We need a sensor glove for training the hand after a stroke or an injury. The patient does all the moving. The glove only measures what each finger, the thumb, the wrist and the forearm do, and passes it to exercise games on a computer. The buyers are rehab clinics. They own the gloves, share them between patients and pay for every repair. So the cloth must go in the wash, with the electronics taken out without tools, and their technician must be able to replace one broken finger sensor with just a screwdriver.

Start with the left hand, middle size: 180 mm from wrist to middle fingertip, 75 mm over the knuckles, forearm 195 mm round, give or take 20. A helper should get it onto a stiff, half-closed hand in three minutes. Each joint keeps its own range: 90, 100 and 70 degrees along a finger, the wrist 80 down and 70 up, and the thumb reaches every fingertip. Hands are weak, so the cloth may hold a finger joint back by 0.04 N m at most. Fingertips swell from 45 to 51 mm round, and even then nothing may squeeze them with more than 4 kPa. Keep it under 180 g worn, without the lead, and nothing hard further than 150 mm behind the wrist, so that the elbow can rest on the table. It runs 6 hours on its own battery, or from a USB port at 5 V and 1.8 W at most. It will be dropped from 1 m, and anything loose on it gets pulled with 20 N.

We'll sell about 500 a year over all sizes and both hands. Aim for 240 euros in parts and work, and at most 40,000 euros in tooling. We have a workshop with machine tools, a laser, printers, a sewing room and an electronics bench, and the usual subcontractors for metal, plastics, rubber and boards.

## Design

## What a weak, stiff hand allows

The glove drives nothing, so the loads are small and mostly set by the wearer:

- **Fist.** Cloth on the back of a finger must lengthen by radius times angle at each joint. That is about 39 mm on the little finger and 43 mm on the middle finger.
- **Wrist.** At 80° down (1.4 rad), cloth lying 20 to 29 mm above the wrist's axis draws 28 to 41 mm.
- **Swelling.** Anything round a fingertip must stay soft when the finger grows by 6 mm.
- **Abuse.** 20 N on a cable, and a drop from 1 m: 0.15 kg × 9.81 × 1 m = 1.5 J.

## Choosing what to measure, and where

| Question | Chosen | Alternative | Why it loses |
|---|---|---|---|
| Sensing | 7 inertial sensors: 5 fingertips, hand, forearm | One on each of 14 finger bones, plus hand and forearm | 9 more at 4 mA raise 70 mA to 106 mA; a 0.5 Ah cell then lasts 4.7 h, not 6 |
| Glove form | Panel on the back of the hand, with a strip and a closed cap for each finger | Full glove | Stiff fingers must be threaded into five tubes |
| Finger cloth | Stretch strip, sewn at both ends | Firm strip sliding in a sleeve | Needs 43 mm of travel where sensor and cables lie, and a spring to return it |
| Wrist | Folded tuck between hand and cuff | One continuous panel | Up to 41 mm of stretch in the 44 mm from wrist to cuff drags the cuff forward |
| Cell | Under the main board | Behind the board | Adds 30 mm: 161 mm behind the wrist, over the limit |

A fingertip sensor gives the finger's whole curl against the hand, not each joint. I accept that for exercise games. Hand against forearm gives both wrist angles, and the forearm sensor gives the rotation.

## Cloth that stretches instead of pulling

The finger strips are 1 mm nylon-elastane knit, 16.6 mm wide over most of their length. The knit bears 150% stretch and pulls 0.2 N per mm of width at double length. The little finger is the worst: 39 mm on about 49 mm free is 80%, so 0.2 × 16.6 × 0.8 = 2.7 N. At 9.2 mm from the knuckle's axis that is 0.025 N m.

The back panel is 1.5 mm faced neoprene, firm enough to carry the hand's electronics. Behind the wrist its yoke hangs on the cuff by two leaves of thin knit, folded under it, each with 22 mm in front of the cuff. They pay out 44 mm less their seams, about 38 mm, and the knit stretches for the rest.

Each cap holds a sensor capsule over the nail. An 8 mm band of light elastic lines its mouth, sewn to a 46 mm ring on the fingers. On a fingertip of 51 mm its middle line is 52.6 mm long, a stretch of 14.3%. At 1.5 N for double length it pulls 0.214 N, and 0.214 N / (8.1 × 8 mm) = 3.3 kPa.

The cuff closes by hook and loop. Its inside is 183 mm round as drawn. The 25 mm of hooks stay fully on the loops when it is drawn in by 15 mm or let out by 41 mm: 168 to 224 mm.

## Six cables across moving joints

Nothing may slide under the tight knuckle band, so all the slack of a finger's cable stands in a free arch in front of it: 116, 134, 122 and 100 mm from index to little finger. I estimate that the joints' limits need 112, 131, 118 and 96 mm. The thumb has 130 mm for an estimated 127. The arches stand up from the hand and can catch, which would wrench a weak finger. They are the price of fingers that bend alone, but each, the thumb's too, must get a loose hood of light knit that leaves no opening to hook into and can be undone for the wash.

Five cables plug into a hand board, where a bus switch gives each sensor its own branch. One trunk cable goes on to the forearm, with a loop under the cover that spares about 40 mm. At 25 mm above the wrist's axis it needs 35 mm.

A moulded boot on each cable has a flange behind the case's wall. Two of the hand case's four screws stand at the ends of the cable wall, where the lid would otherwise lift, and a rib bridges between them.

## Keeping the weight off the hand

Cell, radio, charger and controller sit in a box on the cuff, so the only electronics on the hand are its sensor case and the fingertip capsules. The shells are 76 × 56 mm and 27 mm high, with 1.8 mm walls. A soft rim band seals the seam and stands 1.2 mm proud, 2.2 mm round the front. The keys lie under one unbroken film, which can be wiped.

## Pieces at 500 gloves a year

| Pieces | Material | Process | What it asks of the shape |
|---|---|---|---|
| Panel, yoke, covers | Faced neoprene | Cut flat, shaped on a former | A flat pattern and a former per size |
| Strips, caps, dividers, tuck, cable hoods | Knit | Cut flat; most are then shaped | Strips cut with their stretch lengthwise |
| Cuff | Padded neoprene, 3 mm | Cut and wrapped | One constant width |
| Straps | Webbing | Cut to length | Allowance for laps |
| Box base and lid | ABS | Injection moulded | Draft; a slide for the USB port |
| Capsules, 2,500 pairs | ABS | Injection moulded | 3° draft |
| Hand sensor case | PA12 | Powder printed | 0.2 mm more play in the lid's holes |
| Rim band | TPE | Injection moulded | Tapers both ways from its middle |
| Face panel | PVC film, 0.3 mm | Embossed warm, trimmed | Low pillows with sloping sides |
| Boards | FR4 | Placed and reflowed | Peg holes in the finger and hand boards set their sensors' direction |

The hand case is hidden under the cover, so a printed surface will do and it needs no mould. The box is seen, often wiped and common to every size and hand, which justifies one.

Bought in: zip, buckle, elastic, hook and loop, cell, connectors, key switches, screws, grommet, and cables with moulded boots.

## Sewing, loading, washing, repair

1. Cut and shape the cloth. Lap strips and straps on the panel, add yoke, tuck and cuff, then covers, zip and bands. Close the caps over their dividers and elastics, and sew on the cable hoods.
2. Solder each finger cable to its board and glue the capsule shut. Plug the cables into the hand board and screw its case shut.
3. Screw the main board into the lid and stick on the face panel. Fit cell and grommet in the base, lay on the rim band, plug trunk and cell into the board, and close the box with four screws.
4. Fix the box on the cuff by hook and loop. Pass the harness under the wrist band into the open zip. With the buckle open, pass the finger capsules under the knuckle band, and the thumb's through the cover's open hem, into their caps. Draw every cable out to its arch and close its hood over it.

For washing, step 4 is reversed, with no screw undone. For a repair, four screws open the hand case, and one capsule with its cable is unplugged and replaced.

## Check against the brief

| Target | Verdict |
|---|---|
| Electronics out without tools | No tool is needed; how easily the hand case, 43 mm wide, passes under the stretched wrist band, and the capsules under the knuckle band, is to be tested. So is how well the shaped cloth and the elastics keep their form and pull after repeated washes |
| One finger sensor changed with a screwdriver | Met: four screws and one plug |
| Hand 180 mm long, 75 mm over the knuckles | Met as drawn: 85 + 98 × cos 9° × cos 5.5° = 181 mm, and 27 + 9.4 + 30 + 8.4 = 75 mm |
| On a stiff hand in 3 minutes | To be tested |
| Forearm 175 to 215 mm | Met: 168 to 224 mm |
| Finger joints 90/100/70° | Missed at the little finger's knuckle, which meets the palm strap at about 85° and pushes it on; the strap must cross nearer the wrist on that side, how far is to be worked out, and the palm net be recut to suit. The other joints should each reach their range singly, which is to be tested on a hand: even with all of a finger's joints at their limits, the strips stretch by 80% at most and bear 150%, and the cables have an estimated 3 to 4 mm to spare. Bent together, the caps meet the palm before the joints reach their limits |
| Wrist 80° down, 70° up | To be tested; the last 3 mm down come from stretch. Upward, the cover swings to 28 mm behind the axis, and the box starts at 37 mm |
| Thumb to every fingertip | To be tested; 3 mm of cable to spare |
| Finger joint held back by 0.04 N m | 0.025 N m from the finger strips; the share of the thumb's strip, the cables and their hoods to be tested |
| 4 kPa on a swollen fingertip | 3.3 kPa from the elastic; the cap's own knit to be tested |
| Under 180 g | 150 g estimated, with cables |
| Hard parts within 150 mm | Met: 131 mm, at the end of the plug's strain relief |
| 6 h on the battery | Met when new: 0.5 Ah / 0.07 A = 7.1 h; missed once the cell has lost 16%. The clinic must then exchange it, for which the box opens by its four screws |
| 5 V, 1.8 W | Met: 5 V × 0.35 A = 1.75 W at most, while charging |
| 1 m drop | To be tested |
| 20 N pull | Missed at the cables' arches until their hoods are designed: their cut, and how they close and follow a fist without holding it back, are to be worked out. Elsewhere to be tested; the hand case's lid bows an estimated 0.5 mm, and each half of the port holds the boot 1.75 mm deep |
| 240 euros, 40,000 in tooling | Not costed; served by one box for all sizes and the printed hand case. Parts, sewing time, moulds and formers must be priced before release |

The model that follows still has bare arches and the palm strap in its old place. Both hold up its release.

design.py (build123d, millimetres) builds the pieces and their assembly, and ends with product, the parts list, where each made piece names the folder of its shop programs. Its other words: bodies: what moves as one, the first standing still; joins: how the copies of a body hold; joints: a tree, each at 0 in the pose drawn; cables: drawn only; order: each copy with the way it comes from, and how far; show: about six seconds of the product at work; stands: false if it is held, hung or bolted down; mounted: what a wall, door or bench holds; slings: cloth or cord fast to two bodies; bends: pressed aside as the other moves; yearly: how many are made in a year; spec: the ratings, loads, sizes and flows of such a product; drives: what moves each axis. Part 1 of 3:

FILE: design.py
"""Hand rehabilitation sensor glove, left hand, size 5, as worn palm down.

X runs toward the elbow, Y toward the thumb; the wrist lies at X = 0. The glove is passive: its axes are the wearer's joints.
"""
import functools
import itertools
import math
from collections import namedtuple

from build123d import *


# ---- Wearer
ARM_Z = 29  # height of the forearm's axis and of the wrist
ARM_END = 135
ULNA_D, ULNA_L = 26, 14  # the forearm rolls round it
CARPUS = (17, 26)  # half its height and width
# x, little finger's side, thumb's side, underside, back, fullness
LIMB = [(-110, -38, 35, 19, 31, 2.4), (-82, -39, 34, 13, 35, 2.4), (-60, -39, 35, 7, 38, 2.5), (-40, -37, 34, 3, 41, 2.4), (-20, -33, 31, 3, 44, 2.3),
        (0, -29, 29, 10, 48, 2.2), (22, -29, 29, 9, 49, 2.3), (44, -32, 32, 8, 49.2, 2.6), (75, -33, 33, 8, 50, 2.6), (104, -33, 33, 8, 50, 2.6), (ARM_END, -34, 34, 6, 52, 2.4)]
# knuckle in plan; spread toward the thumb, droop and roll in degrees; lengths of the bones; radii at the joints and the tip; ranges of the joints
Digit = namedtuple("Digit", "at spread droop roll bones radii bends")
FINGER_BENDS = (90, 100, 70)  # each joint's own limit; bent together, the caps meet the palm sooner
FINGER_LIFT, FINGER_SPREAD = 30, 20  # at the knuckles
THUMB_SPREAD, THUMB_OPPOSITION = (-15, 30), 60  # at its saddle joint; it meets each fingertip
DIGITS = {"Index": Digit((-83, 27), 15.5, 9, 0, (38, 23, 24), (9.4, 9, 7.2, 7.15), FINGER_BENDS),
          "Middle": Digit((-85, 8), 5.5, 9, 0, (46, 28, 24), (9.4, 9.2, 7.2, 7.15), FINGER_BENDS),
          "Ring": Digit((-80, -12), -1.5, 10, 0, (43, 26, 24), (9, 8.3, 7.2, 7.15), FINGER_BENDS),
          "Little": Digit((-69, -30), -21, 12, 0, (32, 18, 24), (8.4, 7.8, 7.2, 7.15), FINGER_BENDS),
          "Thumb": Digit((-42, 45), 30, 2, 48, (29, 26), (11, 8.8, 8.4), (55, 80))}
FINGERS = ["Index", "Middle", "Ring", "Little"]
PULP_BEHIND = 9  # a fingertip is widest this far behind its end
THUMB_Z = 14.5
THUMB_ROOT, THUMB_ROOT_R = (-17, 20.5, 19), 15

# ---- Textile base. Its cloths are cut to flat patterns; those with a double curve then get their worn shape on formers, not on the hand
NEOPRENE, STRIP_T, TAPE, KNIT, NET = 1.5, 1, 1, 1, 0.5  # thicknesses
SEAM = 0.04  # between two layers; seams are zigzagged, so that they stretch
MARGIN = 1.6  # trimmed off a shaped cloth
STITCH_W, STITCH_DEEP, STITCH_IN = 0.7, 0.35, 2.2  # a row of topstitching, and its distance from the edge
HEM_DEEP = 0.25  # the rows on caps, cuff and pads
# x, the panel's two edges, how far they hang below its crown, height of the pouch under the covers, width of the pouch's flanks
BACK = [(-110, -43, 37, 8, 5.2, 7), (-90, -43, 37, 8, 5.2, 7), (-78, -42, 37, 9, 5.5, 7), (-66, -41, 36, 10, 8.6, 10), (-53, -40, 35, 11, 10.5, 15), (-35, -38, 35, 12, 10.7, 15),
        (-18, -36, 34, 13, 10.2, 14), (6, -31, 31, 14, 7.2, 14), (27, -30, 31, 14, 6.8, 17), (44, -34, 34, 15, 8, 27), (60, -38, 38, 16, 8, 27)]
KNUCKLES = [(-50, -55), (-42, -64), (-19, -79), (3, -86), (21, -85), (37, -80), (50, -73)]  # y, x of the knuckle band's front edge
KNUCKLE_BAND_W = 12
COVER_SET, PANEL_SET, BAR_TACK_Y = 1, 3, -22  # front edges behind the band's; a row of stitches across the band
WRIST_BAND = (24, 33)
YOKE_SEAM, COVER_END = 25.5, 27.5  # both under the wrist band
WRIST_TUCK_L, WRIST_TUCK_W, WRIST_TUCK_R, WRIST_TUCK_LAP = 22, 30, 85, 8
TUCK_ROOM = [(6, 0), (21, 1.7), (30, 1.7), (44, 1.45), (60, 1)]  # x, height of panel and yoke off the arm
HEM, BAND_HEM = 1, 1.8  # covers and bands reach this far past the panel's edges
HEM_RAMP = 8  # over this length a cover's hem climbs onto a lap that is caught in it
COVER_INNER = 7  # half the gap that the zip bridges
COVER_STITCH = [[(23, 15), (-3, 15)], [(-3.7, 15.7), (-6.5, 19.3)], [(-7.5, 19.8), (-12, 20.4)]]
THUMB_PORT_X, THUMB_PORT_W, THUMB_PORT_OPEN = -24, 8, 28  # the cover lifts here over the thumb's cable, and its hem is left open for the capsule to pass
SWELL_X, SWELL_W, SWELL = -8, 30, 2  # the cover's flank swells over the three cables on the thumb's side
ZIP_W, ZIP_T, COIL_W, COIL_H, COIL_GAP, ZIP_STITCH = 24, 0.6, 1.8, 1, 0.4, 10.2
SLIDER_X, SLIDER_L, SLIDER_W, SLIDER_H, STOP_L = 17.5, 9, 7, 2.4, 2
PULL_L, PULL_W, PULL_T = 15, 5, 1
STRIP_W, STRIP_CURL, STRIP_BLEND, STRIP_STITCH, STRIP_BOW = 16.6, 12.5, 20, (1.5, 3.6), 2.5
# half widths at the root, toward the thumb and away from it, and how far the strip bows toward the thumb
STRIP_FLARE = {"Index": (8.5, 9, 2.4), "Middle": (9.5, 9.5, 3), "Ring": (9.5, 11.5, -1), "Little": (6.5, 9.3, -3)}
STRIP_TAIL, STRIP_TAIL_W = 12, 13  # lapped on the panel under the knuckle band, and box-stitched to it
STRIP_LAP = 13  # each strip runs this far under the divider in its cap, and is bar-tacked to it and to the cap's sides
THUMB_STRIP = [(-36, 12), (-24, 12.2), (-12, 12.8), (-2, 13.3), (13, 14.6), (21, 11.7), (28, 9.4), (32, 9.15), (36, 9.15), (50, 9.15)]  # along the thumb, height over its axis
THUMB_STRIP_W, THUMB_STRIP_END_W, THUMB_STRIP_CURL = 15, 17.6, 15
THUMB_TWIST = 6  # its tail laps across the inside of the heel strap, and is bar-tacked to it; over this length it twists to the strap's slope
GUSSET = [(-56, 38), (-48, 39.5), (-43, 44), (-38, 49.5), (-32, 48.5), (-23, 43), (-17, 41)]  # its free edge
GUSSET_Z, GUSSET_BLEND = [(-60, 28.8), (-48, 30.5), (-34, 30.5), (-14, 32.5)], 6  # x, height of its underside beside the hand
GUSSET_LAP = 8  # in plan; it lies 10 mm on the panel, and is caught in the cover's hem
EDGING_Y, EDGING_END, EDGING = 26.5, -34, [(-45, 33.4), (-58, 31)]  # its inner edge
# A loop of light elastic in which the thumb's strip slides. Both its ends lap under the gusset; the two swing down with the thumb, about the panel's edge.
KEEPER_X, KEEPER_W = -2, 9
KEEPER = [(6, 15.4), (-5.4, 15.4, 6), (-12.4, 10.2, 8), (-16.8, 1.6, 1.5), (-13.6, -0.1, 1.5), (-10.2, 8.3, 8), (-1.6, 14.3, 8), (6, 14.3)]
# half width, height of the back and of the pad, mouth of the back and of the pad, tip, length of the dome and how pointed it is, fullness, height of the divider, rear of the capsule's pocket
Cap = namedtuple("Cap", "half high low mouth pad_mouth tip dome point full floor pocket")
CAPS = {"Finger": Cap(9.4, 15.2, 7.2, -8, 3, 27, 10, 0.95, 3.2, 8.8, -2), "Thumb": Cap(9.6, 17.15, 8.6, -2, 6, 34, 12, 1.4, 3, 10.2, 3)}
CAP_OF = {name: CAPS["Thumb" if name == "Thumb" else "Finger"] for name in DIGITS}
CAP_MOUTH_DROP = 1
# The cap's roof presses the capsule on the divider, which is turned up at both ends; its rear flap is sewn to the cap's sides, and is notched for the cable's boot
POCKET_LIP, POCKET_FLAP, POCKET_NOTCH, POCKET_PLAY = (9, 3.5), 4.8, 4.4, 0.1
ELASTIC_W, ELASTIC_LAP, ELASTIC_RING = 8, 6, {"Finger": 46, "Thumb": 54}
CORD_D, LOOP_L, LOOP_W, LOOP_TAIL, THUMB_LOOP_LIFT = 2.2, 14, 8, 4, 65
# each loop's tails: angle below the cap's seam, distance from the finger's axis, turn from the way that the finger points, sag, twist
LOOPS = {"Index": (16, 9.6, 172, 14, 105), **{name: (16, 9.6, 174, 14, 105) for name in FINGERS[1:]}, "Thumb": (70, 11, 180, 0, 95)}
WEBBING_W = 10  # elastic; the buckle draws the palm strap tight, and the heel strap closes by hook and loop at the little finger's edge
# Straps: middle line across the hand as (y, z) or (y, z, radius). Each pulled end laps 15 mm under two bar tacks; those on the panel are caught in the cover's hem.
# A lap goes on from the middle line's end, by folds (flat run before it, angle, radius, slant) and a last run; slanted folds lay it flat on a sloping face
Lap = namedtuple("Lap", "folds tail")
PALM_STRAP = [(12, 6.6), (-8, 4.9, 150), (-40.6, 6.2, 15), (-41.4, 26.4, 2), (-53, 24.4)]
PALM_LAP = Lap([(1.2, -185, 1.5, 0), (9.7, 39, 2, 14), (2.6, -26, 33, 0)], 1.3)  # it is first doubled into a pull tab, which is bar-tacked shut at its root
PALM_HEAD = Lap([(8.1, 34, 14, 33), (4.2, 45, 13, 5)], 4.2)  # from its start, up the thumb's side and inside the buckle's strap
PALM_STRAP_AT, PALM_STRAP_SKEW = -63, 12.5
HEEL_STRAP_AT, HEEL_STRAP_SKEW = -13, -5
# At the little finger's edge strap, loop tape and hook tab lie round one bend: its centre, the strap's radius, and the angle from straight down where it begins
HEEL_BEND, HEEL_R, HEEL_FROM = (-15.5, 24.4), 22, -76
HEEL_RISE, HEEL_TAB = 11, (-48, 28)  # from there up to the fold of its pull tab, and the tab's end
HEEL_SIDE = [(40.6, 2.4, 14), (40.6, 19, 8), (36.4, 30.5)]  # up the thumb's side
HEEL_LAP = Lap([(3.4, 23, 2, -15), (4.9, 23, 25, -16)], 2.6)
# The hooks end and the loops end at these angles: 21 mm are closed, and the loops run on for 12 mm of take-up
HEEL_HOOK_TO, HEEL_LOOP_TO = -43, -10
HOOK_LAP = Lap([(1.4, -57, 2, 3), (3.3, -21, 31, -17)], 2.7)
NET_Y = (-31, 10)  # edges of the net over the palm
BUCKLE_SOCKET, BUCKLE_BASE, BUCKLE_W, BUCKLE_H, BUCKLE_WALL = 18, 10.4, 14, 5, 0.9
PRONG_L, PRONG_T, BARB_X, BARB, GUIDE_W = 13.5, 1.1, 7.4, 0.7, 1.6  # each prong lets go at 4 N, strained by 2%
BUCKLE_BAR, BUCKLE_BAR_H, BUCKLE_SLOT = 1.6, 2.4, 1.6
LADDER_BAR, LADDER_BAR_Z, LADDER_SLOTS = (4.1, 6.1), (1.9, 4.1), (2.4, 8)  # the plug's middle bar, and the far sides of the two slots beside it
BUCKLE_AT, BUCKLE_SKEW, BUCKLE_LIFT = (-78.5, 20), 2, 0.4
TAB_T = 0.8
BUCKLE_TAB = [(22, -3.4), (8.2, -1, 1.5), (2.6, 4.1, 1.5), (-0.4, 4.1, 1.2), (-0.4, 0.9, 1.2), (2.6, 0.9, 2), (6.8, -1.6, 2), (22, -4.25)]  # from the inner face of the bar
# From its free tail: under the end bar, round the middle bar and back under the tail, which the pull pinches against the end bar. It takes up or lets out 15 mm.
BUCKLE_STRAP = [(21.5, -22), (19.2, -12.8, 10), (13.9, 1.24, 4.8), (6.55, 1.24, 1.2), (6.55, 4.55, 1.2), (3.65, 4.55, 1.2), (3.65, 0.4, 1.2), (13.3, 0.4, 4), (18, -13, 10), (18.2, -25, 14), (14.4, -30.6)]
CUFF_X, CUFF_W, CUFF_T = 44, 58, 3
CUFF_HALF, CUFF_HIGH, CUFF_R = 33, 21, 19  # inside
# Its tongue closes with hooks on a long field of loops, fully on forearms of 170 to 225 mm round, by half on 155 to 240; the pads take the hooks as well.
# Degrees round the cuff's lower corners: where its inner end begins, where the tongue ends, and the hooks on it
CUFF_START, CUFF_TONGUE, CUFF_HOOKS, CUFF_CORNER, FIELD_W, FIELD_RISE = 25, 78, (8, 66), 10, 50, 6
PAD_X, PAD_W, PAD_T, PAD_FROM, PAD_TO, PAD_FLARE, PAD_CORNER = 47, 44, 4, 38, 66, 14, 3
PATCH_T, HUB_PATCH, BOX_PATCH, BOX_PATCH_X = 1, (34, 22), (56, 40), -3  # each half of a hook-and-loop pair

# ---- Forearm box
BOX_X = 77
BOX_Z = ARM_Z + CUFF_HIGH + CUFF_T + 2 * PATCH_T
WALL, BASE_H, BASE_DRAFT, BASE_EDGE = 1.8, 11, 15, 1.8
LID_Z, BOX_H, LID_TOP = 13, 27, 2.3
# z, front and rear corners, half widths there, bow of front, sides and rear, corner radius
LID = [(LID_Z, -32, 35, 27.5, 24, 6, 2, 3, 6), (20.5, -26.3, 33.2, 23.7, 21.6, 3.9, 1.5, 2, 4.8), (BOX_H, -17.5, 29.5, 17.5, 17, 0.8, 0.6, 0.6, 3)]
LID_REAR, GATE_Y, GATE_W = LID[0][2] + LID[0][7], -2.2, 4  # the lid's gate
RIM_OUT, RIM_LIP, RIM_SQUEEZE = 1.2, 1, 0.4
BUMPER_END, BUMPER_OUT, BUMPER_LIP = -24, 2.2, 1.6  # the rim band is stouter round the front
FILM_X, FILM_L, FILM_W, FILM_T, FILM_RECESS = 6, 44, 31, 0.3, 0.9  # soft vinyl, which gives to 0.5 N at this thickness
KEY_X, KEY_PITCH, KEY_L, KEY_W, KEY_RISE, KEY_SLOPE = -6, 10, 10, 7.4, 0.4, 20  # pillows in the unbroken film; they stay 0.2 below the lid's rim
KEY_YS = (-KEY_PITCH, 0, KEY_PITCH)
KEY_STEM_X, LAMP_X, LAMP_D = -1.3, 3.1, 1.6  # each lamp shines through a clear dimple of the film
BAFFLE_L, BAFFLE_T, BAFFLE_H = 7, 1, 5  # ribs between the lamps
CASE_SCREWS = [(x, s * y) for x, y in ((-24, 18), (24, 16)) for s in (-1, 1)]
BOARD_SCREWS = [(x, s * y) for x, y in ((-16, 16), (16, 17)) for s in (-1, 1)]
SCREW_D, SCREW_L, SCREW_HEAD_D, SCREW_HEAD_H = 2.2, 9.5, 4.2, 1.8  # tapping screws, stainless so as not to pull the compass
SCREW_PILOT, SCREW_CLEAR, BOSS_D = 1.85, 2.5, 4.6
TOWER_D, TOWER_BORE, TOWER_H, TOWER_SEAT = 7.2, 4.8, 10, 8.2
DRAFT = 1
BOARD_Z, BOARD_T = 14.4, 1.6
BOARD_TOP = BOARD_Z + BOARD_T
BOARD_HALF_L, BOARD_HALF_W, BOARD_TONGUE, BOARD_TONGUE_HALF, BOARD_HOLE = 20, 21, 32.5, 12.8, 2.4
USB_Y, USB_MOUTH = 7, 33.8
USB_W, USB_H, USB_L = 8.94, 3.26, 7.3  # USB Type-C receptacle
USB_LEGS, USB_LEG_Y, USB_PEG = [(2.6, 1.4), (6.78, 1.7)], 4.32, (6.28, 2.89, 0.65)  # slots and pegs of the receptacle, from its mouth
USB_PLUG_W, USB_PLUG_H, USB_PLUG_OUT, USB_GRIP = 8.25, 2.4, 6.65, (11, 6, 12)  # USB Type-C plug
USB_A, USB_A_GRIP = (12, 4.5, 12), (15, 7.5, 18)  # USB Type-A plug
USB_Z, USB_POCKET = BOARD_TOP + USB_H / 2, (12.6, 6.8)  # a closed pocket for the USB Type-C plug's grip, 12.4 x 6.5 at most
PORT_WALL, PORT_PLAY = 1.1, 0.12  # its back wall fits round the receptacle, keeps splashes out and bears knocks on the plug
SWITCH_W, SWITCH_BODY_H, SWITCH_H, SWITCH_STEM, SWITCH_PINS, SWITCH_TRAVEL = 6, 3.5, 10.5, 3.5, (4.5, 6.5), 0.25  # 6 mm key switch
# JST side-entry sockets: length, height, pitch, width beyond the pins, wall beside the plug, how far the plug's rear stands from the socket's middle, height of its wires
Series = namedtuple("Series", "long high pitch more wall rear z")
GH, SH = Series(4.05, 4.25, 1.25, 4.5, 0.95, 4.5, 1.9), Series(4.25, 2.9, 1, 3, 0.5, 4.1, 1.5)
TRUNK_SOCKET, CELL_SOCKET = (6, 0), (6, 13)  # under the board
CELL_W, CELL_L, CELL_T, CELL_AT, CELL_TAPE = 30, 37, 5, (3, 1.5), 1  # pouch cell 503035
BAY_RIB, BAY_RIB_H, BAY_RIB_L = 1, 3.5, 22
GROMMET_Z, GROMMET_HOLE, GROMMET_D, GROMMET_FLANGE, SLOT_FLARE = 5.8, 5, 8.5, 1.2, 3
CABLE_D, LEAD_D, WIRE_D = 3, 3.5, 1
BEND_R = 3 * CABLE_D
SERVICE_X, CELL_WIRE_X = -12, 15  # trunk and cell wires each take a turn in the box, so that the lid lifts 30 mm before they are unplugged

# ---- Sensors
SHELL = 1  # wall of capsules and hand case
CAPSULE_L, CAPSULE_W, CAPSULE_H, CAPSULE_SPLIT = 20, 13, 5.6, 2.8
HUB_L, HUB_W, HUB_H, HUB_SPLIT, HUB_X = 38, 34, 7, 4, -41.5
POD_DRAFT = 3
PEG_D, PEG_HOLE, PEG_L, POST_D, POST_GAP = 1.2, 1.5, 2.2, 3.2, 0.3
PRINT_PLAY = 0.2  # the holes in the hand case's printed lid are this much wider
SENSOR_T = 0.8
FINGER_BOARD, FINGER_BOARD_X, FINGER_BOARD_Z = (14, 10), 1.4, 1.5
HUB_BOARD, HUB_BOARD_X, HUB_BOARD_Z = (33, 30.8), -1, 1.6
# All six cables leave the hand case at its rear. Each has a plug; the sockets stand in two rows, and the far row's cables pass between the near row's.
HUB_PITCH, HUB_SOCKET_PITCH, HUB_ROWS = 5, 4.55, (8.3, -2.2)
HUB_CABLES = ["Thumb", "Index", "Middle", "Ring", "Little", "Trunk"]
HUB_PORTS = {name: (k - 2.5) * HUB_PITCH for k, name in enumerate(HUB_CABLES)}
HUB_SOCKETS = {name: (HUB_ROWS[k % 2], (k - 2.5) * HUB_SOCKET_PITCH) for k, name in enumerate(HUB_CABLES)}
# Two screws stand in notches of the board. Two more, in ears at the ends of the cable wall, clamp the boots, and a rib across the lid bridges between them:
# 20 N of lift on the cables bow the lid by 0.5 mm, and the ports hold each boot 1.75 deep.
HUB_NOTCHES, HUB_EARS, HUB_NOTCH = [(-10, s * 13.6) for s in (-1, 1)], [(14, s * 18.2) for s in (-1, 1)], 5.6
# The bosses reach below the tray, beside its patch, and past the tips of their screws for plastics, which point toward the hand
HUB_SCREWS, HUB_SCREW_L, HUB_SCREW_SEAT, HUB_TOWER_D, HUB_FOOT = HUB_NOTCHES + HUB_EARS, 6, 5, 6.6, 1.8
HUB_RIB_L, HUB_RIB_H = 7, 1.4
# A boot is moulded onto each end of a cable's jacket. Its flange stands behind the case's wall and takes the pull; its soft cone spreads the bend.
BOOT_FLANGE, BOOT_NECK, BOOT_ROOT, BOOT_TIP, BOOT_L = (1.2, 4.8, 3.5), 3.5, 4.2, 3.5, 6
WIRE_PITCH, WIRE_HOLE = 1.27, 0.65  # in a capsule, the four cores are soldered into a row of holes
FINGER_WIRES = (-5.7, 0)
CORES = ("GND", "3V3", "SCL", "SDA")  # pins 1 to 4, at both ends of every cable

LOW = (Align.CENTER, Align.CENTER, Align.MIN)


# ---------------------------------------------------------------- curves and surfaces
def along(rows, x):
    """The columns of a table at x, on smooth curves through its rows."""
    k = min(max(sum(r[0] <= x for r in rows) - 1, 0), len(rows) - 2)
    before, a, b, after = rows[max(k - 1, 0)], rows[k], rows[k + 1], rows[min(k + 2, len(rows) - 1)]
    h = b[0] - a[0]
    t = min(max((x - a[0]) / h, 0), 1)
    values = []
    for i in range(1, len(a)):
        p, q = (b[i] - before[i]) / (b[0] - before[0]), (after[i] - a[i]) / (after[0] - a[0])
        inside = a[i] + (b[i] - a[i]) * t * t * (3 - 2 * t) + h * t * (1 - t) * (p * (1 - t) - q * t)
        values.append(inside + (x - a[0] - t * h) * (q if t else p))
    return values


def steps(a, b, count):
    return [a + (b - a) * k / count for k in range(count + 1)]


def ease(t):
    t = min(max(t, 0), 1)
    return t * t * (3 - 2 * t)


def oval(angle, full):
    """A point of the unit oval; full is 2 for a circle, 3 for a plump one."""
    c, s = math.cos(math.radians(angle)), math.sin(math.radians(angle))
    r = (abs(c) ** full + abs(s) ** full) ** (-1 / full)
    return r * c, r * s


def over(height, t):
    """The surface that lies t above another, measured square to it."""
    @functools.cache
    def lifted(x, y):
        dx, dy = (height(x + 0.5, y) - height(x - 0.5, y)), (height(x, y + 0.5) - height(x, y - 0.5))
        return height(x, y) + t * math.sqrt(1 + dx * dx + dy * dy)
    return lifted


def seat(height, x, y, span=1):
    """The plane that touches a surface at (x, y)."""
    along_x = Vector(2 * span, 0, height(x + span, y) - height(x - span, y))
    along_y = Vector(0, 2 * span, height(x, y + span) - height(x, y - span))
    return Plane((x, y, height(x, y)), along_x, along_x.cross(along_y))


def sheet(height, outline):
    """A surface that reaches a little past a plan outline."""
    box = outline.bounding_box()
    xs = steps(box.min.X - MARGIN, box.max.X + MARGIN, max(round(box.size.X / 2), 8))
    ys = steps(box.min.Y - MARGIN, box.max.Y + MARGIN, max(round(box.size.Y / 1.5), 6))
    return Face.make_surface_from_array_of_points([[Vector(x, y, height(x, y)) for y in ys] for x in xs], tol=0.02, min_deg=3, max_deg=3)


def upright(outline):
    return Solid.extrude(outline.face().moved(Pos(0, 0, -200)), (0, 0, 400))


def cloth(height, outline, t):
    """Cloth that lies on a surface, trimmed straight down along its outline."""
    return (Solid.thicken(sheet(height, outline), t, normal_override=(0, 0, 1)) & upright(outline)).solids()[0]


def patch(*edges):
    """A plan outline from runs of points, each a smooth edge; straight edges join the runs."""
    with BuildSketch() as outline:
        with BuildLine():
            for run, following in zip(edges, edges[1:] + edges[:1]):
                Spline(*run) if len(run) > 2 else Line(*run)
                if math.dist(run[-1], following[0]) > 1e-6:
                    Line(run[-1], following[0])
        make_face()
    return outline.sketch


def stitching(height, run, wide, deep, pitch):
    """The furrow that a row of stitches draws into a surface."""
    path, sections = Edge.make_spline([Vector(*p) for p in run]), []
    for u in steps(0, 1, max(round(path.length / pitch), 2)):
        here = seat(height, (path @ u).X, (path @ u).Y)
        up, aside = here.z_dir * deep, here.z_dir.cross(path % u).normalized() * wide
        sections.append(Wire.make_polygon([here.origin - up, here.origin + up + aside, here.origin + up - aside]))
    return Solid.make_loft(sections)


# A shaped cloth: the surface that it lies on, its outline in plan, its thickness, its rows of stitches and their length
Cloth = namedtuple("Cloth", "height outline t rows pitch", defaults=[(), 3])


def make_cloth(shape):
    with BuildPart() as piece:
        add(cloth(shape.height, shape.outline, shape.t))
        for row in shape.rows:
            add(stitching(over(shape.height, shape.t), row, STITCH_W, STITCH_DEEP, shape.pitch), mode=Mode.SUBTRACT)
    return piece.part


@functools.cache
def skin(x, y):
    """Underside of the back panel: an arch across the hand that lies on its crown."""
    y0, y1, sag = along(BACK, x)[:3]
    u = (2 * y - y0 - y1) / (y1 - y0)
    return along(LIMB, x)[3] - SEAM + along(TUCK_ROOM, max(x, TUCK_ROOM[0][0]))[0] * ease((x - TUCK_ROOM[0][0]) / 8) - sag * (0.25 * u ** 2 + 0.75 * u ** 4)


panel_top = over(skin, NEOPRENE + SEAM)


@functools.cache
def gusset(x, y):
    """Underside of the thumb's gusset: it lies on the panel, and levels out beside it."""
    edge = edge_y(x, 1)
    lying = panel_top(x, min(y, edge + GUSSET_BLEND / 3))
    return lying + (along(GUSSET_Z, x)[0] - lying) * ease((y - edge + 1) / GUSSET_BLEND)


strap_top, gusset_top = over(panel_top, TAPE + 3 * SEAM), over(gusset, TAPE + 3 * SEAM)


def strap_x(at, skew, y):
    """Where a strap's middle passes y."""
    return at - y * math.tan(math.radians(skew))


def on_laps(x, side):
    """1 where a cover's hem lies on a strap's end or on the gusset, 0 where it lies on the panel."""
    palm, heel = (strap_x(at, skew, edge_y(at, side)) for at, skew in ((PALM_STRAP_AT, PALM_STRAP_SKEW), (HEEL_STRAP_AT, HEEL_STRAP_SKEW)))
    spans = [(GUSSET[0][0], heel + WEBBING_W / 2)] if side > 0 else [(middle - WEBBING_W / 2, middle + WEBBING_W / 2) for middle in (palm, heel)]
    return sum(ease((x - x0) / HEM_RAMP + 1) * ease((x1 - x) / HEM_RAMP + 1) for x0, x1 in spans)


@functools.cache
def pouch(x, y):
    """Underside of the covers: sewn down at both edges, raised over the harness between them."""
    y0, y1, _, rise, flank = along(BACK, x)
    little, thumb = ease((y - y0 - 1) / flank), ease((y1 - y - 1) / flank)
    port = (CABLE_D + 0.4) * math.exp(-((x - THUMB_PORT_X) / THUMB_PORT_W) ** 2) * (1 - thumb) * 1.5
    laps = sum((top(x, y) - panel_top(x, y)) * on_laps(x, side) * (1 - inward) for top, side, inward in ((strap_top, -1, little), (gusset_top, 1, thumb)) if inward < 1)
    swell = SWELL * math.exp(-((x - SWELL_X) / SWELL_W) ** 2) * 4 * thumb * (1 - thumb)
    return panel_top(x, y) + rise * little * thumb + port + swell + laps


cover_top = over(pouch, NEOPRENE + SEAM)


def knuckle_x(y):
    return along(KNUCKLES, y)[0]


def edge_y(x, side, inset=0.0):
    return along(BACK, x)[side > 0] - side * inset


def corner(side, behind, inset=0.0):
    """Where an edge of the panel meets a line that runs behind the knuckle band's front."""
    y = edge_y(-70, side)
    for _ in range(8):
        y = edge_y(knuckle_x(y) + behind, side, inset)
    return knuckle_x(y) + behind, y


def across(behind, y0, y1):
    return [(knuckle_x(y) + behind, y) for y in steps(y0, y1, 10)]


def lengthwise(side, x0, x1, inset=0.0):
    return [(x, edge_y(x, side, inset)) for x in steps(x0, x1, max(round(abs(x1 - x0) / 8), 2))]


def strap_bends(corners):
    """For each rounded corner of a strap's middle line: start and end of its arc, the directions there, its angle and radius."""
    bends = []
    for before, (u, v, r), after in zip(corners, corners[1:-1], corners[2:]):
        a, b = Vector(u - before[0], v - before[1]).normalized(), Vector(after[0] - u, after[1] - v).normalized()
        angle = math.atan2(a.cross(b).Z, a.dot(b))
        reach = r * math.tan(abs(angle) / 2)
        bends.append((Vector(u, v) - a * reach, Vector(u, v) + b * reach, a, b, math.degrees(angle), r))
    return bends


def strap_section(corners, t):
    """A strap seen on edge, in the XZ plane."""
    bends = strap_bends(corners)
    with BuildSketch(Plane.XZ) as section:
        with BuildLine():
            ends = []
            for side in (t / 2, -t / 2):
                beside = lambda point, way: point + Vector(-way.Y, way.X) * side
                here = first = beside(Vector(*corners[0]), bends[0][2])
                for start, end, a, b, _, _ in bends:
                    Line(here, beside(start, a))
                    here = beside(end, b)
                    TangentArc(beside(start, a), here, tangent=a)
                ends.append((first, beside(Vector(*corners[-1]), bends[-1][3])))
                Line(here, ends[-1][1])
            for pair in zip(*ends):
                Line(*pair)
        make_face()
    return section.sketch


def lap_stretches(corners, lap):
    """The flats and folds of a lap, each as the places and slants of its sections; X runs along the strap, Z out of its face."""
    way = strap_bends(corners)[-1][3]
    here, before, stretches = Plane((corners[-1][0], 0, corners[-1][1]), (way.X, 0, way.Y), (-way.Y, 0, way.X)).location, 0, []
    for run, angle, r, slant in lap.folds:
        start, centre, drift = here * Pos(run, 0, 0), math.copysign(r, angle), r * math.tan(math.radians(slant))
        fold = [start * Rot(0, 0, -slant) * Pos(0, drift * math.radians(abs(a)), centre) * Rot(0, -a, 0) * Pos(0, 0, -centre) * Rot(0, 0, slant) for a in steps(0, angle, 8)]
        stretches += [[(here, before), (start, slant)], [(place, slant) for place in fold]]
        here, before = fold[-1], slant
    return [*stretches, [(here, before), (here * Pos(lap.tail, 0, 0), 0)]]


def make_strap(corners, t, width, lap=None, head=None):
    laps = [*(lap_stretches(corners, lap) if lap else ()), *(lap_stretches(corners[::-1], head) if head else ())]
    with BuildPart() as strap:
        extrude(strap_section(corners, t), amount=width / 2, both=True)
        for stretch in laps:
            loft([Face.make_rect(width / math.cos(math.radians(slant)), t, Plane(place * Rot(0, 0, -slant) * Plane.YZ.location)) for place, slant in stretch])
    return strap.part


def arc_corner(centre, r, start, end):
    """The corner of a strap's middle line that gives an arc about a centre; angles count from straight down, toward +Y."""
    tip = Vector(centre) + Vector(0, -r / math.cos(math.radians(end - start) / 2)).rotate(Axis.Z, (start + end) / 2)
    return tip.X, tip.Y, r


def arc_end(centre, r, angle, on):
    """A point on the tangent there."""
    end = Vector(centre) + Vector(on, -r).rotate(Axis.Z, angle)
    return end.X, end.Y


def arc_line(centre, r, start, end, lead=0.5, tail=0.5):
    return [arc_end(centre, r, start, -lead), arc_corner(centre, r, start, end), arc_end(centre, r, end, tail)]


def box_stitch(centre, r, start, end, lead, tail, width):
    """A closed row of stitches on the outside of a strap's bend."""
    with BuildPart() as row:
        add(make_strap(arc_line(centre, r, start, end, lead, tail), 2 * HEM_DEEP, width))
        add(make_strap(arc_line(centre, r, start, end, lead - STITCH_W, tail - STITCH_W), 1, width - 2 * STITCH_W), mode=Mode.SUBTRACT)
    return row.part


# ---------------------------------------------------------------- the wearer's hand, which the glove is worn on
def digit_plane(name, joint=0):
    """At one joint of a finger or the thumb: X toward its tip, Z toward its nail."""
    d = DIGITS[name]
    z = THUMB_Z if name == "Thumb" else skin(*d.at) - 1.06 * d.radii[0] - 0.2
    place = Pos(*d.at, z) * Rot(0, 0, 180 - d.spread) * Rot(0, d.droop, 0) * Rot(d.roll, 0, 0)
    return Plane(place * Pos(sum(d.bones[:joint]), 0, 0))


def limb_section(x):
    y0, y1, z0, z1, full = along(LIMB, x)
    points = [(x, (y0 + y1 + u * (y1 - y0)) / 2, (z0 + z1 + v * (z1 - z0)) / 2) for u, v in (oval(a, full) for a in range(-90, 270, 15))]
    return Face(Wire([Edge.make_spline(points, periodic=True, parameters=list(range(25)))]))


def make_carpus(grow=0.0):
    with BuildPart() as carpus:
        with BuildSketch(Plane.XY.offset(ARM_Z)) as half:
            Ellipse(CARPUS[0] + grow, CARPUS[1] + grow)
            split(bisect_by=Plane.YZ)
        revolve(axis=Axis((0, 0, ARM_Z), (0, 1, 0)))
    return carpus.part


def make_ulna(grow=0.0):
    with BuildPart() as ulna:
        with BuildSketch(Plane.YZ.offset(ARM_END)):
            with Locations((0, ARM_Z)):
                Circle(ULNA_D / 2 + grow)
        extrude(amount=-ULNA_L - grow)
    return ulna.part


def make_forearm():
    with BuildPart() as forearm:
        loft([limb_section(x) for x in steps(SEAM, ARM_END, 12)])
        add([make_carpus(SEAM), make_ulna(SEAM)], mode=Mode.SUBTRACT)
    return forearm.part


def thumb_ball(grow=0.0):
    thumb, reach = digit_plane("Thumb").origin, DIGITS["Thumb"].radii[0]
    root, r = Plane(THUMB_ROOT, z_dir=thumb - Vector(THUMB_ROOT)), THUMB_ROOT_R + grow
    with BuildPart() as ball:
        with BuildSketch(Plane(root.origin, root.x_dir, -root.y_dir)):
            long = (thumb - root.origin).length - 1 + grow
            with BuildLine():
                RadiusArc((0, -r), (r, 0), -r)
                Polyline((r, 0), (reach + 0.2 + grow, long), (0, long), (0, -r))
            make_face()
        revolve(axis=Axis(root.origin, root.z_dir))
    return ball.part


def make_joint_ball(r):
    """Stands between the two axes of a knuckle."""
    with BuildPart() as ball:
        Sphere(r)
    return ball.part


def make_saddle():
    """Stands between the two axes at the root of the thumb."""
    with BuildPart() as saddle:
        with Locations(THUMB_ROOT):
            Sphere(THUMB_ROOT_R)
        add(make_carpus(SEAM), mode=Mode.SUBTRACT)
    return saddle.part


def make_metacarpal():
    with BuildPart() as metacarpal:
        add(thumb_ball())
        add(make_carpus(SEAM), mode=Mode.SUBTRACT)
        for place, r in ((Pos(THUMB_ROOT), THUMB_ROOT_R), (digit_plane("Thumb"), DIGITS["Thumb"].radii[0])):
            with Locations(place):
                Sphere(r + SEAM, mode=Mode.SUBTRACT)
    return metacarpal.part


def make_palm():
    with BuildPart() as palm:
        loft([limb_section(x) for x in steps(-90, -SEAM, 9)])
        extrude(patch(across(PANEL_SET + 1, -46, 46), [(10, 46), (10, -46)]), amount=60, both=True, mode=Mode.INTERSECT)
        add(make_carpus(SEAM), mode=Mode.SUBTRACT)
        add(thumb_ball(SEAM), mode=Mode.SUBTRACT)
        for name in FINGERS:
            with Locations(digit_plane(name)):
                Sphere(DIGITS[name].radii[0] + SEAM, mode=Mode.SUBTRACT)
    return max(palm.solids(), key=lambda s: s.volume)


def make_phalanx(name, k):
    d = DIGITS[name]
    long, r0, r1, c, on_knuckle = d.bones[k], d.radii[k], d.radii[k + 1], CAP_OF[name], k == 0 and name in FINGERS
    with BuildPart() as phalanx:
        with BuildSketch():
            with BuildLine():
                if on_knuckle:  # socket for its ball
                    rim = (2, math.sqrt((r0 + SEAM) ** 2 - 4))
                    RadiusArc((r0 + SEAM, 0), rim, -r0 - SEAM)
                    Line(rim, (2, r0))
                else:
                    RadiusArc((-r0, 0), (0, r0), r0)
                if k == len(d.bones) - 1:  # fingertip
                    Line((0, r0), (long - r1, r1))
                    RadiusArc((long - r1, r1), (long, 0), r1)
                    Line((long, 0), (-r0, 0))
                else:  # socket of the next joint
                    lip = (long - 1, math.sqrt((r1 + SEAM) ** 2 - 1))
                    Polyline((2 * on_knuckle, r0), (long - 1, r1 + 0.1), lip)
                    RadiusArc(lip, (long - r1 - SEAM, 0), -r1 - SEAM)
                    Line((long - r1 - SEAM, 0), (r0 + SEAM if on_knuckle else -r0, 0))
            make_face()
        revolve(axis=Axis.X)
        if k == len(d.bones) - 1 and name in FINGERS:  # the pulp is wider than it is thick
            with BuildSketch(Plane.XY.shift_origin((long - PULP_BEHIND, 0))):
                Ellipse(r1 - 0.6, c.half - SEAM)
                split(bisect_by=Plane.YZ)
            revolve(axis=Axis((long - PULP_BEHIND, 0, 0), (0, 1, 0)))
    return phalanx.part


# ---------------------------------------------------------------- textile base
def back_panel_shape():
    a, b = corner(-1, PANEL_SET), corner(1, PANEL_SET)
    return Cloth(skin, patch(across(PANEL_SET, a[1], b[1]), lengthwise(1, b[0], YOKE_SEAM), lengthwise(-1, YOKE_SEAM, a[0])), NEOPRENE)


def make_back_panel():
    return make_cloth(back_panel_shape())


def yoke_shape():
    return Cloth(skin, patch(lengthwise(1, YOKE_SEAM, CUFF_X), lengthwise(-1, CUFF_X, YOKE_SEAM)), NEOPRENE)


def make_cuff_yoke():
    return make_cloth(yoke_shape())


WRIST_TUCK_TURN = math.degrees((WRIST_TUCK_W / 2 - 0.5) / WRIST_TUCK_R)
WRIST_TUCK = arc_line((0, -WRIST_TUCK_R), WRIST_TUCK_R, 180 - WRIST_TUCK_TURN, 180 + WRIST_TUCK_TURN)


def make_wrist_tuck(lap=0):
    """One leaf; the lower is longer by its lap under the cuff."""
    return make_strap(WRIST_TUCK, NET, WRIST_TUCK_L + lap)


def cover_shape(side):
    (x, y), inner = corner(side, COVER_SET, -HEM), side * COVER_INNER
    outline = patch(across(COVER_SET, inner, y), lengthwise(side, x, COVER_END, -HEM), [(COVER_END, inner), (knuckle_x(inner) + COVER_SET, inner)])
    ends = [corner(side, KNUCKLE_BAND_W)[0] + 2, *[THUMB_PORT_X + s * THUMB_PORT_OPEN / 2 for s in (-1, 1) if side > 0], WRIST_BAND[0] - 1]
    hems = [lengthwise(side, x0, x1, STITCH_IN - HEM) for x0, x1 in zip(ends[::2], ends[1::2])]
    return Cloth(pouch, outline, NEOPRENE, [*hems, *[[(x, side * y) for x, y in leg] for leg in COVER_STITCH]])


def make_cover(side):
    return make_cloth(cover_shape(side))


def knuckle_band_shape():
    run = lambda behind, inset: across(behind, *(corner(side, behind, inset)[1] for side in (-1, 1)))
    tack = [(knuckle_x(y) + behind, y) for behind, y in ((STITCH_IN + 1, BAR_TACK_Y - 1), (KNUCKLE_BAND_W - STITCH_IN - 1, BAR_TACK_Y + 1))]
    return Cloth(cover_top, patch(run(0, -BAND_HEM), run(KNUCKLE_BAND_W, -BAND_HEM)[::-1]), TAPE, [run(STITCH_IN, 0), run(KNUCKLE_BAND_W - STITCH_IN, 0), tack], 1)


def make_knuckle_band():
    return make_cloth(knuckle_band_shape())


def wrist_band_shape():
    """Its rear edge is sewn down to the yoke at both ends; its middle rides over the trunk."""
    height = lambda x, y: cover_top(x, y) + (pouch(x, y) - cover_top(x, y)) * ease((x - COVER_END + 0.5) / (WRIST_BAND[1] - COVER_END)) * ease(abs(y) / ZIP_W)
    outline = patch(*[[(x, edge_y(x, side, -hem)) for x, hem in zip(WRIST_BAND, (BAND_HEM, HEM))][::side] for side in (1, -1)])
    return Cloth(height, outline, TAPE, [[(x, edge_y(x, side)) for side in (-1, 1)] for x in (WRIST_BAND[0] + STITCH_IN / 2, WRIST_BAND[1] - STITCH_IN / 2)], 1.2)


def make_wrist_band():
    return make_cloth(wrist_band_shape())


def edging_shape():
    """Tape over the cover's corner at the thumb's opening."""
    x, y = corner(1, KNUCKLE_BAND_W + SEAM, -BAND_HEM)
    inner = [(EDGING_END, edge_y(EDGING_END, 1)), *EDGING, (knuckle_x(EDGING_Y) + KNUCKLE_BAND_W + SEAM, EDGING_Y)]
    return Cloth(cover_top, patch(across(KNUCKLE_BAND_W + SEAM, EDGING_Y, y), lengthwise(1, x, EDGING_END, -BAND_HEM), inner), TAPE,
                 [[(x, y + STITCH_IN / 2) for x, y in (*inner[1:-1], (inner[-1][0] + STITCH_IN, EDGING_Y + 1))]], 1.5)


def make_thumb_edging():
    return make_cloth(edging_shape())


def make_zip():
    rear = WRIST_BAND[0] - 0.2
    run = lambda y0, y1, short: patch(across(KNUCKLE_BAND_W + 0.2 + short, y0, y1), [(rear - short, y1), (rear - short, y0)])
    with BuildPart() as fastener:
        add(cloth(cover_top, run(-ZIP_W / 2, ZIP_W / 2, 0), ZIP_T))
        for side in (-1, 1):
            add(cloth(over(cover_top, ZIP_T / 2), run(side * COIL_GAP / 2, side * (COIL_GAP / 2 + COIL_W), STOP_L), COIL_H + ZIP_T / 2))
            row = [(x, side * ZIP_STITCH) for x in (knuckle_x(side * ZIP_STITCH) + KNUCKLE_BAND_W + STITCH_IN, rear - 1)]
            add(stitching(over(cover_top, ZIP_T), row, STITCH_W, HEM_DEEP, 3), mode=Mode.SUBTRACT)
    return fastener.part


def make_zip_slider():
    with BuildPart() as slider:
        with BuildSketch() as plan:
            Trapezoid(SLIDER_W + 1, SLIDER_L, 86, rotation=90)
            fillet(plan.vertices(), 1.2)
        extrude(amount=SLIDER_H)
        chamfer(slider.faces().sort_by(Axis.Z)[-1].edges(), 0.4)
        Box(2 * SLIDER_L, 2 * COIL_W + COIL_GAP + 0.3, COIL_H + 0.2, align=LOW, mode=Mode.SUBTRACT)  # channel for the coils
        with BuildSketch(Plane.XZ):  # bridge that holds the pull
            with Locations((0, SLIDER_H + 0.6)):
                RectangleRounded(7, 3, 1.2)
            with Locations((0, SLIDER_H + (PULL_T + 0.2) / 2)):
                Rectangle(4.4, PULL_T + 0.2, mode=Mode.SUBTRACT)
        extrude(amount=0.9, both=True)
    return slider.part


def make_zip_stop():
    """The ends of the tapes, folded over and caught in the wrist band's seam."""
    with BuildPart() as stop:
        Box(STOP_L, SLIDER_W, COIL_H + 0.4, align=LOW)
        chamfer(stop.faces().sort_by(Axis.Z)[-1].edges(), 0.3)
    return stop.part


def make_zip_pull():
    with BuildPart() as pull:
        with BuildSketch():
            with Locations((PULL_L / 2, 0)):
                RectangleRounded(PULL_L, PULL_W, 1.6)
            with Locations((3.2, 0)):
                Rectangle(4, 2.2, mode=Mode.SUBTRACT)
            with Locations((PULL_L - 4.4, 0)):
                SlotOverall(6, 2.2, mode=Mode.SUBTRACT)
        extrude(amount=PULL_T)
    return pull.part


def strip_frame(name):
    """Plan point of a finger's strip, s along the finger from its knuckle and side off its middle; and where the strip ends."""
    d, turn = DIGITS[name], math.radians(180 - DIGITS[name].spread)
    point = lambda s, side: (d.at[0] + s * math.cos(turn) - side * math.sin(turn), d.at[1] + s * math.sin(turn) + side * math.cos(turn))
    slope = math.radians(d.droop)
    return point, (sum(d.bones[:-1]) + CAP_OF[name].pocket + STRIP_LAP) * math.cos(slope) + d.radii[2] * math.sin(slope)


@functools.cache
def strip_root(name, side):
    """Where it crosses the panel's front edge."""
    point, s = strip_frame(name)[0], 0
    for _ in range(8):
        x, y = point(s, side)
        s += x - knuckle_x(y) - PANEL_SET
    return s


def strip_edge(name, way, inset=0.0):
    """From the panel's edge to the strip's end; way 1 is the side away from the thumb."""
    (point, end), flare, drift = strip_frame(name), STRIP_FLARE[name][way > 0], STRIP_FLARE[name][2]
    root = strip_root(name, way * flare) + 2 * inset
    rows = [(0, flare, 0), (0.4, STRIP_W / 2, drift), (0.72, STRIP_W / 2, 0.05 * drift), (1, STRIP_W / 2, 0)]
    return [point(root + (end - root - 2 * inset) * u, way * (along(rows, u)[0] - inset) - along(rows, u)[1]) for u in steps(0, 1, 10)]

def finger_strip_shape(name):
    d, c, (point, end), root = DIGITS[name], CAP_OF[name], strip_frame(name), strip_root(name, 0)
    knuckle, slope, turn = digit_plane(name).origin, math.radians(d.droop), math.radians(180 - d.spread)
    last = sum(d.bones[:-1])
    rises = [(0, d.radii[0] + 0.25), (d.bones[0], d.radii[1] + 0.25), *[(last + x, c.floor - STRIP_T - SEAM) for x in (c.pocket, c.pocket + STRIP_LAP, c.tip)]]
    crown = [(x * math.cos(slope) + z * math.sin(slope), knuckle.Z - x * math.sin(slope) + z * math.cos(slope)) for x, z in rises]
    mouth = end - STRIP_LAP + c.mouth - c.pocket

    def height(x, y):  # on the panel, bowed and curled over the finger, and flat again in the cap
        s = (x - knuckle.X) * math.cos(turn) + (y - knuckle.Y) * math.sin(turn)
        side = (y - knuckle.Y) * math.cos(turn) - (x - knuckle.X) * math.sin(turn)
        bow = STRIP_BOW * math.sin(math.pi * min(max((s - root) / (mouth - root), 0), 1)) ** 2
        curled = along(crown, s)[0] + bow - side ** 2 / (2 * STRIP_CURL) * ease((end - STRIP_LAP - s) / STRIP_BLEND)
        lying = panel_top(x, y) + (strap_top(x, y) - panel_top(x, y)) * on_laps(x + STITCH_IN, -1) * (name == "Little")  # its tail ends on the palm strap's lap
        return lying + (curled - lying) * ease((knuckle_x(y) + PANEL_SET - x) / STRIP_BLEND)

    tail = [point(strip_root(name, side) - STRIP_TAIL, side) for side in (-STRIP_TAIL_W / 2, STRIP_TAIL_W / 2)]
    outline = patch(tail, strip_edge(name, 1), strip_edge(name, -1)[::-1])
    return Cloth(height, outline, STRIP_T, [strip_edge(name, way, inset) for way in (-1, 1) for inset in STRIP_STITCH])


def make_finger_strip(name):
    return make_cloth(finger_strip_shape(name))


def heel_seat():
    """On the inside of the heel strap, where it leans toward the panel; in the thumb's frame, X across the strap and Y up along it."""
    low, high = strap_bends(heel_line())[-1][1], Vector(HEEL_SIDE[-1])
    middle, way = (low + high) / 2, (high - low).normalized()
    face = Plane((middle.X, 0, middle.Y), (0, 1, 0), (way.Y, 0, -way.X)).offset(-TAPE / 2 - SEAM - STRIP_T)
    return Plane(digit_plane("Thumb").location.inverse() * HEEL * face.location)


def thumb_strip_shape():
    pocket, seat_on = DIGITS["Thumb"].bones[0] + CAPS["Thumb"].pocket, heel_seat()

    def height(x, y):  # flat on the heel strap, curled over the thumb, and flat again in the cap
        curled = along(THUMB_STRIP, x)[0] - y * y / (2 * THUMB_STRIP_CURL) * ease((pocket - x) / 14)
        tail = seat_on.origin.Z - ((x - seat_on.origin.X) * seat_on.z_dir.X + (y - seat_on.origin.Y) * seat_on.z_dir.Y) / seat_on.z_dir.Z
        return tail + (curled - tail) * ease((seat_on.to_local_coords(Vector(x, y, tail)).X - WEBBING_W / 2) / THUMB_TWIST)

    edges = {side: [tuple(seat_on.from_local_coords((0.5 - WEBBING_W / 2, side * WEBBING_W / 2)))[:2], (KEEPER_X, side * THUMB_STRIP_W / 2), (pocket + STRIP_LAP, side * THUMB_STRIP_END_W / 2)] for side in (-1, 1)}
    outline = patch(edges[1][:2], edges[1][1:], edges[-1][:0:-1], edges[-1][1::-1])
    return Cloth(height, outline, STRIP_T, [[(x, side * (THUMB_STRIP_W / 2 - inset)) for x in (KEEPER_X, pocket - 3)] for side in (-1, 1) for inset in STRIP_STITCH])


def make_thumb_strip():
    return make_cloth(thumb_strip_shape())


def gusset_shape():
    return Cloth(gusset, patch(GUSSET, lengthwise(1, GUSSET[-1][0], GUSSET[0][0], GUSSET_LAP)), TAPE)


def make_thumb_gusset():
    return make_cloth(gusset_shape())


def make_thumb_keeper():
    return make_strap(KEEPER, TAPE, KEEPER_W)


def heel_line():
    return [HEEL_TAB, (*arc_end(HEEL_BEND, HEEL_R, HEEL_FROM, -HEEL_RISE), 2), arc_corner(HEEL_BEND, HEEL_R, HEEL_FROM, 0), *HEEL_SIDE]


def make_heel_loops():
    """Sewn to the inside of the strap."""
    return make_strap(arc_line(HEEL_BEND, HEEL_R - (TAPE + PATCH_T) / 2, HEEL_FROM, HEEL_LOOP_TO, lead=HEEL_RISE - 2), PATCH_T, WEBBING_W)


def heel_hook_line():
    return arc_line(HEEL_BEND, HEEL_R - TAPE / 2 - 1.5 * PATCH_T, HEEL_FROM, HEEL_HOOK_TO, lead=HEEL_RISE)[::-1]


def make_heel_hooks():
    """It hangs from the panel's edge, with its hooks outward."""
    return make_strap(heel_hook_line(), PATCH_T, WEBBING_W, HOOK_LAP)


def palm_net_shape():
    """Upside down, as it lies on its former."""
    def height(x, y):
        y0, y1, z0, z1, full = along(LIMB, x)
        u = min(abs(2 * y + y0 + y1) / (y1 - y0), 0.95)
        return SEAM - z0 - (z1 - z0) / 2 * (1 - (1 - u ** full) ** (1 / full))
    line = lambda at, skew, more: [(strap_x(at, skew, y) + more, -y) for y in NET_Y]
    return Cloth(height, patch(line(PALM_STRAP_AT, PALM_STRAP_SKEW, -2), line(HEEL_STRAP_AT, HEEL_STRAP_SKEW, 0)[::-1]), NET)


def make_palm_net():
    return make_cloth(palm_net_shape())


def cap_height(kind, back, x):
    """Inside; the back is drawn in at its mouth, and the pad lies over the elastic there."""
    c = CAPS[kind]
    return c.high - CAP_MOUTH_DROP * (1 - ease((x - c.mouth) / 8)) if back else c.low + NET * (1 - ease((x - c.pad_mouth - ELASTIC_W) / 6))


def cap_arches(kind, back, grow, past=0.0):
    """Points of half a fingertip, arch by arch from its mouth to its tip."""
    c = CAPS[kind]
    mouth, high, full = (c.mouth, c.high, c.full) if back else (c.pad_mouth, c.low, 2.3)
    shoulder = c.tip - c.dome
    rows = [(x, 1, cap_height(kind, back, x)) for x in steps(mouth - past, shoulder, 8)[:-1]]
    rows += [(shoulder + (c.dome + grow) * math.sin(a), math.cos(a) ** c.point, high) for a in (math.radians(d) for d in steps(0, 84, 7))]
    return [[Vector(x, (c.half + grow) * f * u, (h + grow) * f * v) for u, v in (oval(a, full) for a in range(0, 181, 15))] for x, f, h in rows]


def cap_body(kind, back, grow, past=0.0):
    """Half a fingertip: the back, over nail and capsule, or the pad. It lies on Z = 0; past lengthens it below that and at its mouth."""
    sections = []
    for points in cap_arches(kind, back, grow, past):
        arch = Edge.make_spline(points, tangents=[(0, 0, 1), (0, 0, -1)], scale=False)
        feet = [points[-1], *([points[-1] - Vector(0, 0, past), points[0] - Vector(0, 0, past)] if past else []), points[0]]
        sections.append(Face(Wire([arch, *(Edge.make_line(p, q) for p, q in zip(feet, feet[1:]))])))
    with BuildPart() as body:
        loft(sections)
    return body.part


def cap_hem(kind):
    """The row of stitches round the mouth of a cap's back."""
    c, sections = CAPS[kind], []
    x = c.mouth + STITCH_IN
    for angle in steps(4, 176, 24):
        u, v = oval(angle, c.full)
        here, out = Vector(x, (c.half + KNIT) * u, (cap_height(kind, True, x) + KNIT) * v), Vector(0, u, v).normalized() * HEM_DEEP
        sections.append(Wire.make_polygon([here - out, here + out + (STITCH_W, 0, 0), here + out - (STITCH_W, 0, 0)]))
    return Solid.make_loft(sections)


def make_cap_half(kind, back):
    with BuildPart() as half:
        add(cap_body(kind, back, KNIT))
        add(cap_body(kind, back, 0, 1), mode=Mode.SUBTRACT)
        if back:
            add(cap_hem(kind), mode=Mode.SUBTRACT)
    return half.part


def cap_half_width(kind, x, z):
    """Inside the back, z above the divider's underside."""
    c = CAPS[kind]
    f = math.cos(math.asin(max(x - c.tip + c.dome, 0) / c.dome)) ** c.point
    return c.half * f * (1 - ((c.floor + z) / (cap_height(kind, True, x) * f)) ** c.full) ** (1 / c.full)


FOLD_R = 1.5 * NET
FOLD_TOP = NET / 2 + FOLD_R


def pocket_folds(kind):
    """Middle lines of the divider's rear flap and front lip, from its floor outward."""
    rear, front = CAPS[kind].pocket - NET / 2, CAPS[kind].pocket + CAPSULE_L + 2 * POCKET_PLAY + NET / 2
    return [[(x - way * 3, NET / 2), (x, NET / 2, FOLD_R), (x, high)] for x, way, high in ((rear, -1, POCKET_FLAP), (front, 1, POCKET_LIP[1]))]


def divider_outline(kind):
    """Its floor, as wide as the inside of the cap."""
    c, (flap, lip) = CAPS[kind], pocket_folds(kind)
    rear, front = flap[1][0] + FOLD_R, lip[1][0] - FOLD_R
    side = [(rear, flap_side(kind)[0][1]), *[(x, cap_half_width(kind, x, NET)) for x in (c.tip - c.dome - 1, front)]]
    with BuildSketch() as outline:
        Polygon(*[(x, -y) for x, y in side], *side[::-1], align=None)
    return outline.sketch


def flap_side(kind):
    """Heights and half widths of the rear flap, above its fold."""
    return [(z, cap_half_width(kind, CAPS[kind].pocket - NET, z)) for z in steps(FOLD_TOP, POCKET_FLAP, 3)]


def flap_outline(kind):
    """Seen along the finger."""
    side = [(0, flap_side(kind)[0][1]), *flap_side(kind)]
    with BuildSketch() as outline:
        Polygon(*[(y, z) for z, y in side], *[(-y, z) for z, y in side[::-1]], align=None)
        with Locations((0, FOLD_TOP + 0.1)):
            RectangleRounded(POCKET_NOTCH, 2 * POCKET_FLAP, 1.5, align=(Align.CENTER, Align.MIN), mode=Mode.SUBTRACT)
    return outline.sketch


def make_divider(kind):
    """Lies between nail and capsule; both its ends are turned up and close the pocket."""
    flap, lip = pocket_folds(kind)
    with BuildPart() as divider:
        extrude(strap_section(flap, NET), amount=CAPS[kind].half, both=True)
        extrude(Plane.YZ * flap_outline(kind), amount=CAPSULE_L, both=True, mode=Mode.INTERSECT)
        extrude(divider_outline(kind), amount=NET)
        extrude(strap_section(lip, NET), amount=POCKET_LIP[0] / 2, both=True)
    return divider.part


def make_cap_elastic(kind):
    """It lies between the cap's pad and the strip. Its bore has the size that it is sewn to, a little under the finger's."""
    with BuildPart() as ring:
        with BuildSketch(Plane.YZ):
            Circle(CAPS[kind].low + NET)
            Circle(ELASTIC_RING[kind] / math.tau - NET / 2, mode=Mode.SUBTRACT)
        extrude(amount=ELASTIC_W)
    return ring.part


def make_pull_loop(lift=0):
    """Two tails, sewn to a cap's hem, and a bight that stands off from them at the angle lift."""
    neck = CORD_D / 2 + 0.1
    side = [(0.3 * LOOP_L, 0.27 * LOOP_W), (0.72 * LOOP_L, LOOP_W / 2)]
    bight = [(Vector(x - 1, y).rotate(Axis.Y, -lift) + (1, 0, 0)) for x, y in (*[(x, -y) for x, y in side], (LOOP_L, 0), *side[::-1])]
    with BuildPart() as loop:
        with BuildLine() as path:
            Spline((0, -neck), *bight, (0, neck), tangents=((1, 0), (-1, 0)))
            for y in (-neck, neck):
                Line((-LOOP_TAIL, y), (0, y))
        with BuildSketch(Plane((-LOOP_TAIL, -neck, 0), z_dir=(1, 0, 0))):
            Circle(CORD_D / 2)
        sweep(path=Wire(path.edges()))
    return loop.part


def buckle_end(x, way):
    """Slot and bar for the tab that is sewn round the socket's end."""
    with BuildPart() as cut:
        with Locations((x - way * (BUCKLE_BAR + BUCKLE_SLOT / 2), 0, 0)):
            Box(BUCKLE_SLOT, WEBBING_W + 0.6, 3 * BUCKLE_H)
        with Locations(*[(x - way * BUCKLE_BAR / 2, 0, BUCKLE_H / 2 + s * (BUCKLE_BAR_H + BUCKLE_H) / 2) for s in (-1, 1)]):
            Box(BUCKLE_BAR + 1, WEBBING_W + 0.6, BUCKLE_H)
        with BuildSketch(Plane.XZ):
            with Locations((x - way * BUCKLE_BAR / 2, BUCKLE_H / 2)):
                Rectangle(BUCKLE_BAR + 0.6, BUCKLE_BAR_H + 0.6)
                RectangleRounded(BUCKLE_BAR, BUCKLE_BAR_H, 0.75, mode=Mode.SUBTRACT)
        extrude(amount=WEBBING_W / 2 + 0.3, both=True)
    return cut.part


def make_buckle_socket():
    deep, bay = PRONG_L + 0.5, PRONG_L - BARB_X + 0.3
    with BuildPart() as socket:
        with BuildSketch():
            with Locations((-BUCKLE_SOCKET / 2, 0)):
                RectangleRounded(BUCKLE_SOCKET, BUCKLE_W, 1.2)
            with Locations(*[(-BARB_X - bay / 2 + 0.3, side * BUCKLE_W * 0.6) for side in (-1, 1)]):  # bays where fingers reach the prongs
                Ellipse(bay / 2, 3.6, mode=Mode.SUBTRACT)
        extrude(amount=BUCKLE_H)
        chamfer(socket.faces().sort_by(Axis.Z)[-1].edges(), 0.3)
        with Locations((-deep / 2, 0, BUCKLE_H / 2)):
            Box(deep, BUCKLE_W - 2 * BUCKLE_WALL, BUCKLE_H - 2 * BUCKLE_WALL, mode=Mode.SUBTRACT)
        with Locations((0.1 - BARB_X - bay / 2, 0, BUCKLE_H / 2)):
            Box(bay, BUCKLE_W + 1, BUCKLE_H - 2 * BUCKLE_WALL, mode=Mode.SUBTRACT)
        add(buckle_end(-BUCKLE_SOCKET, -1), mode=Mode.SUBTRACT)
    return socket.part
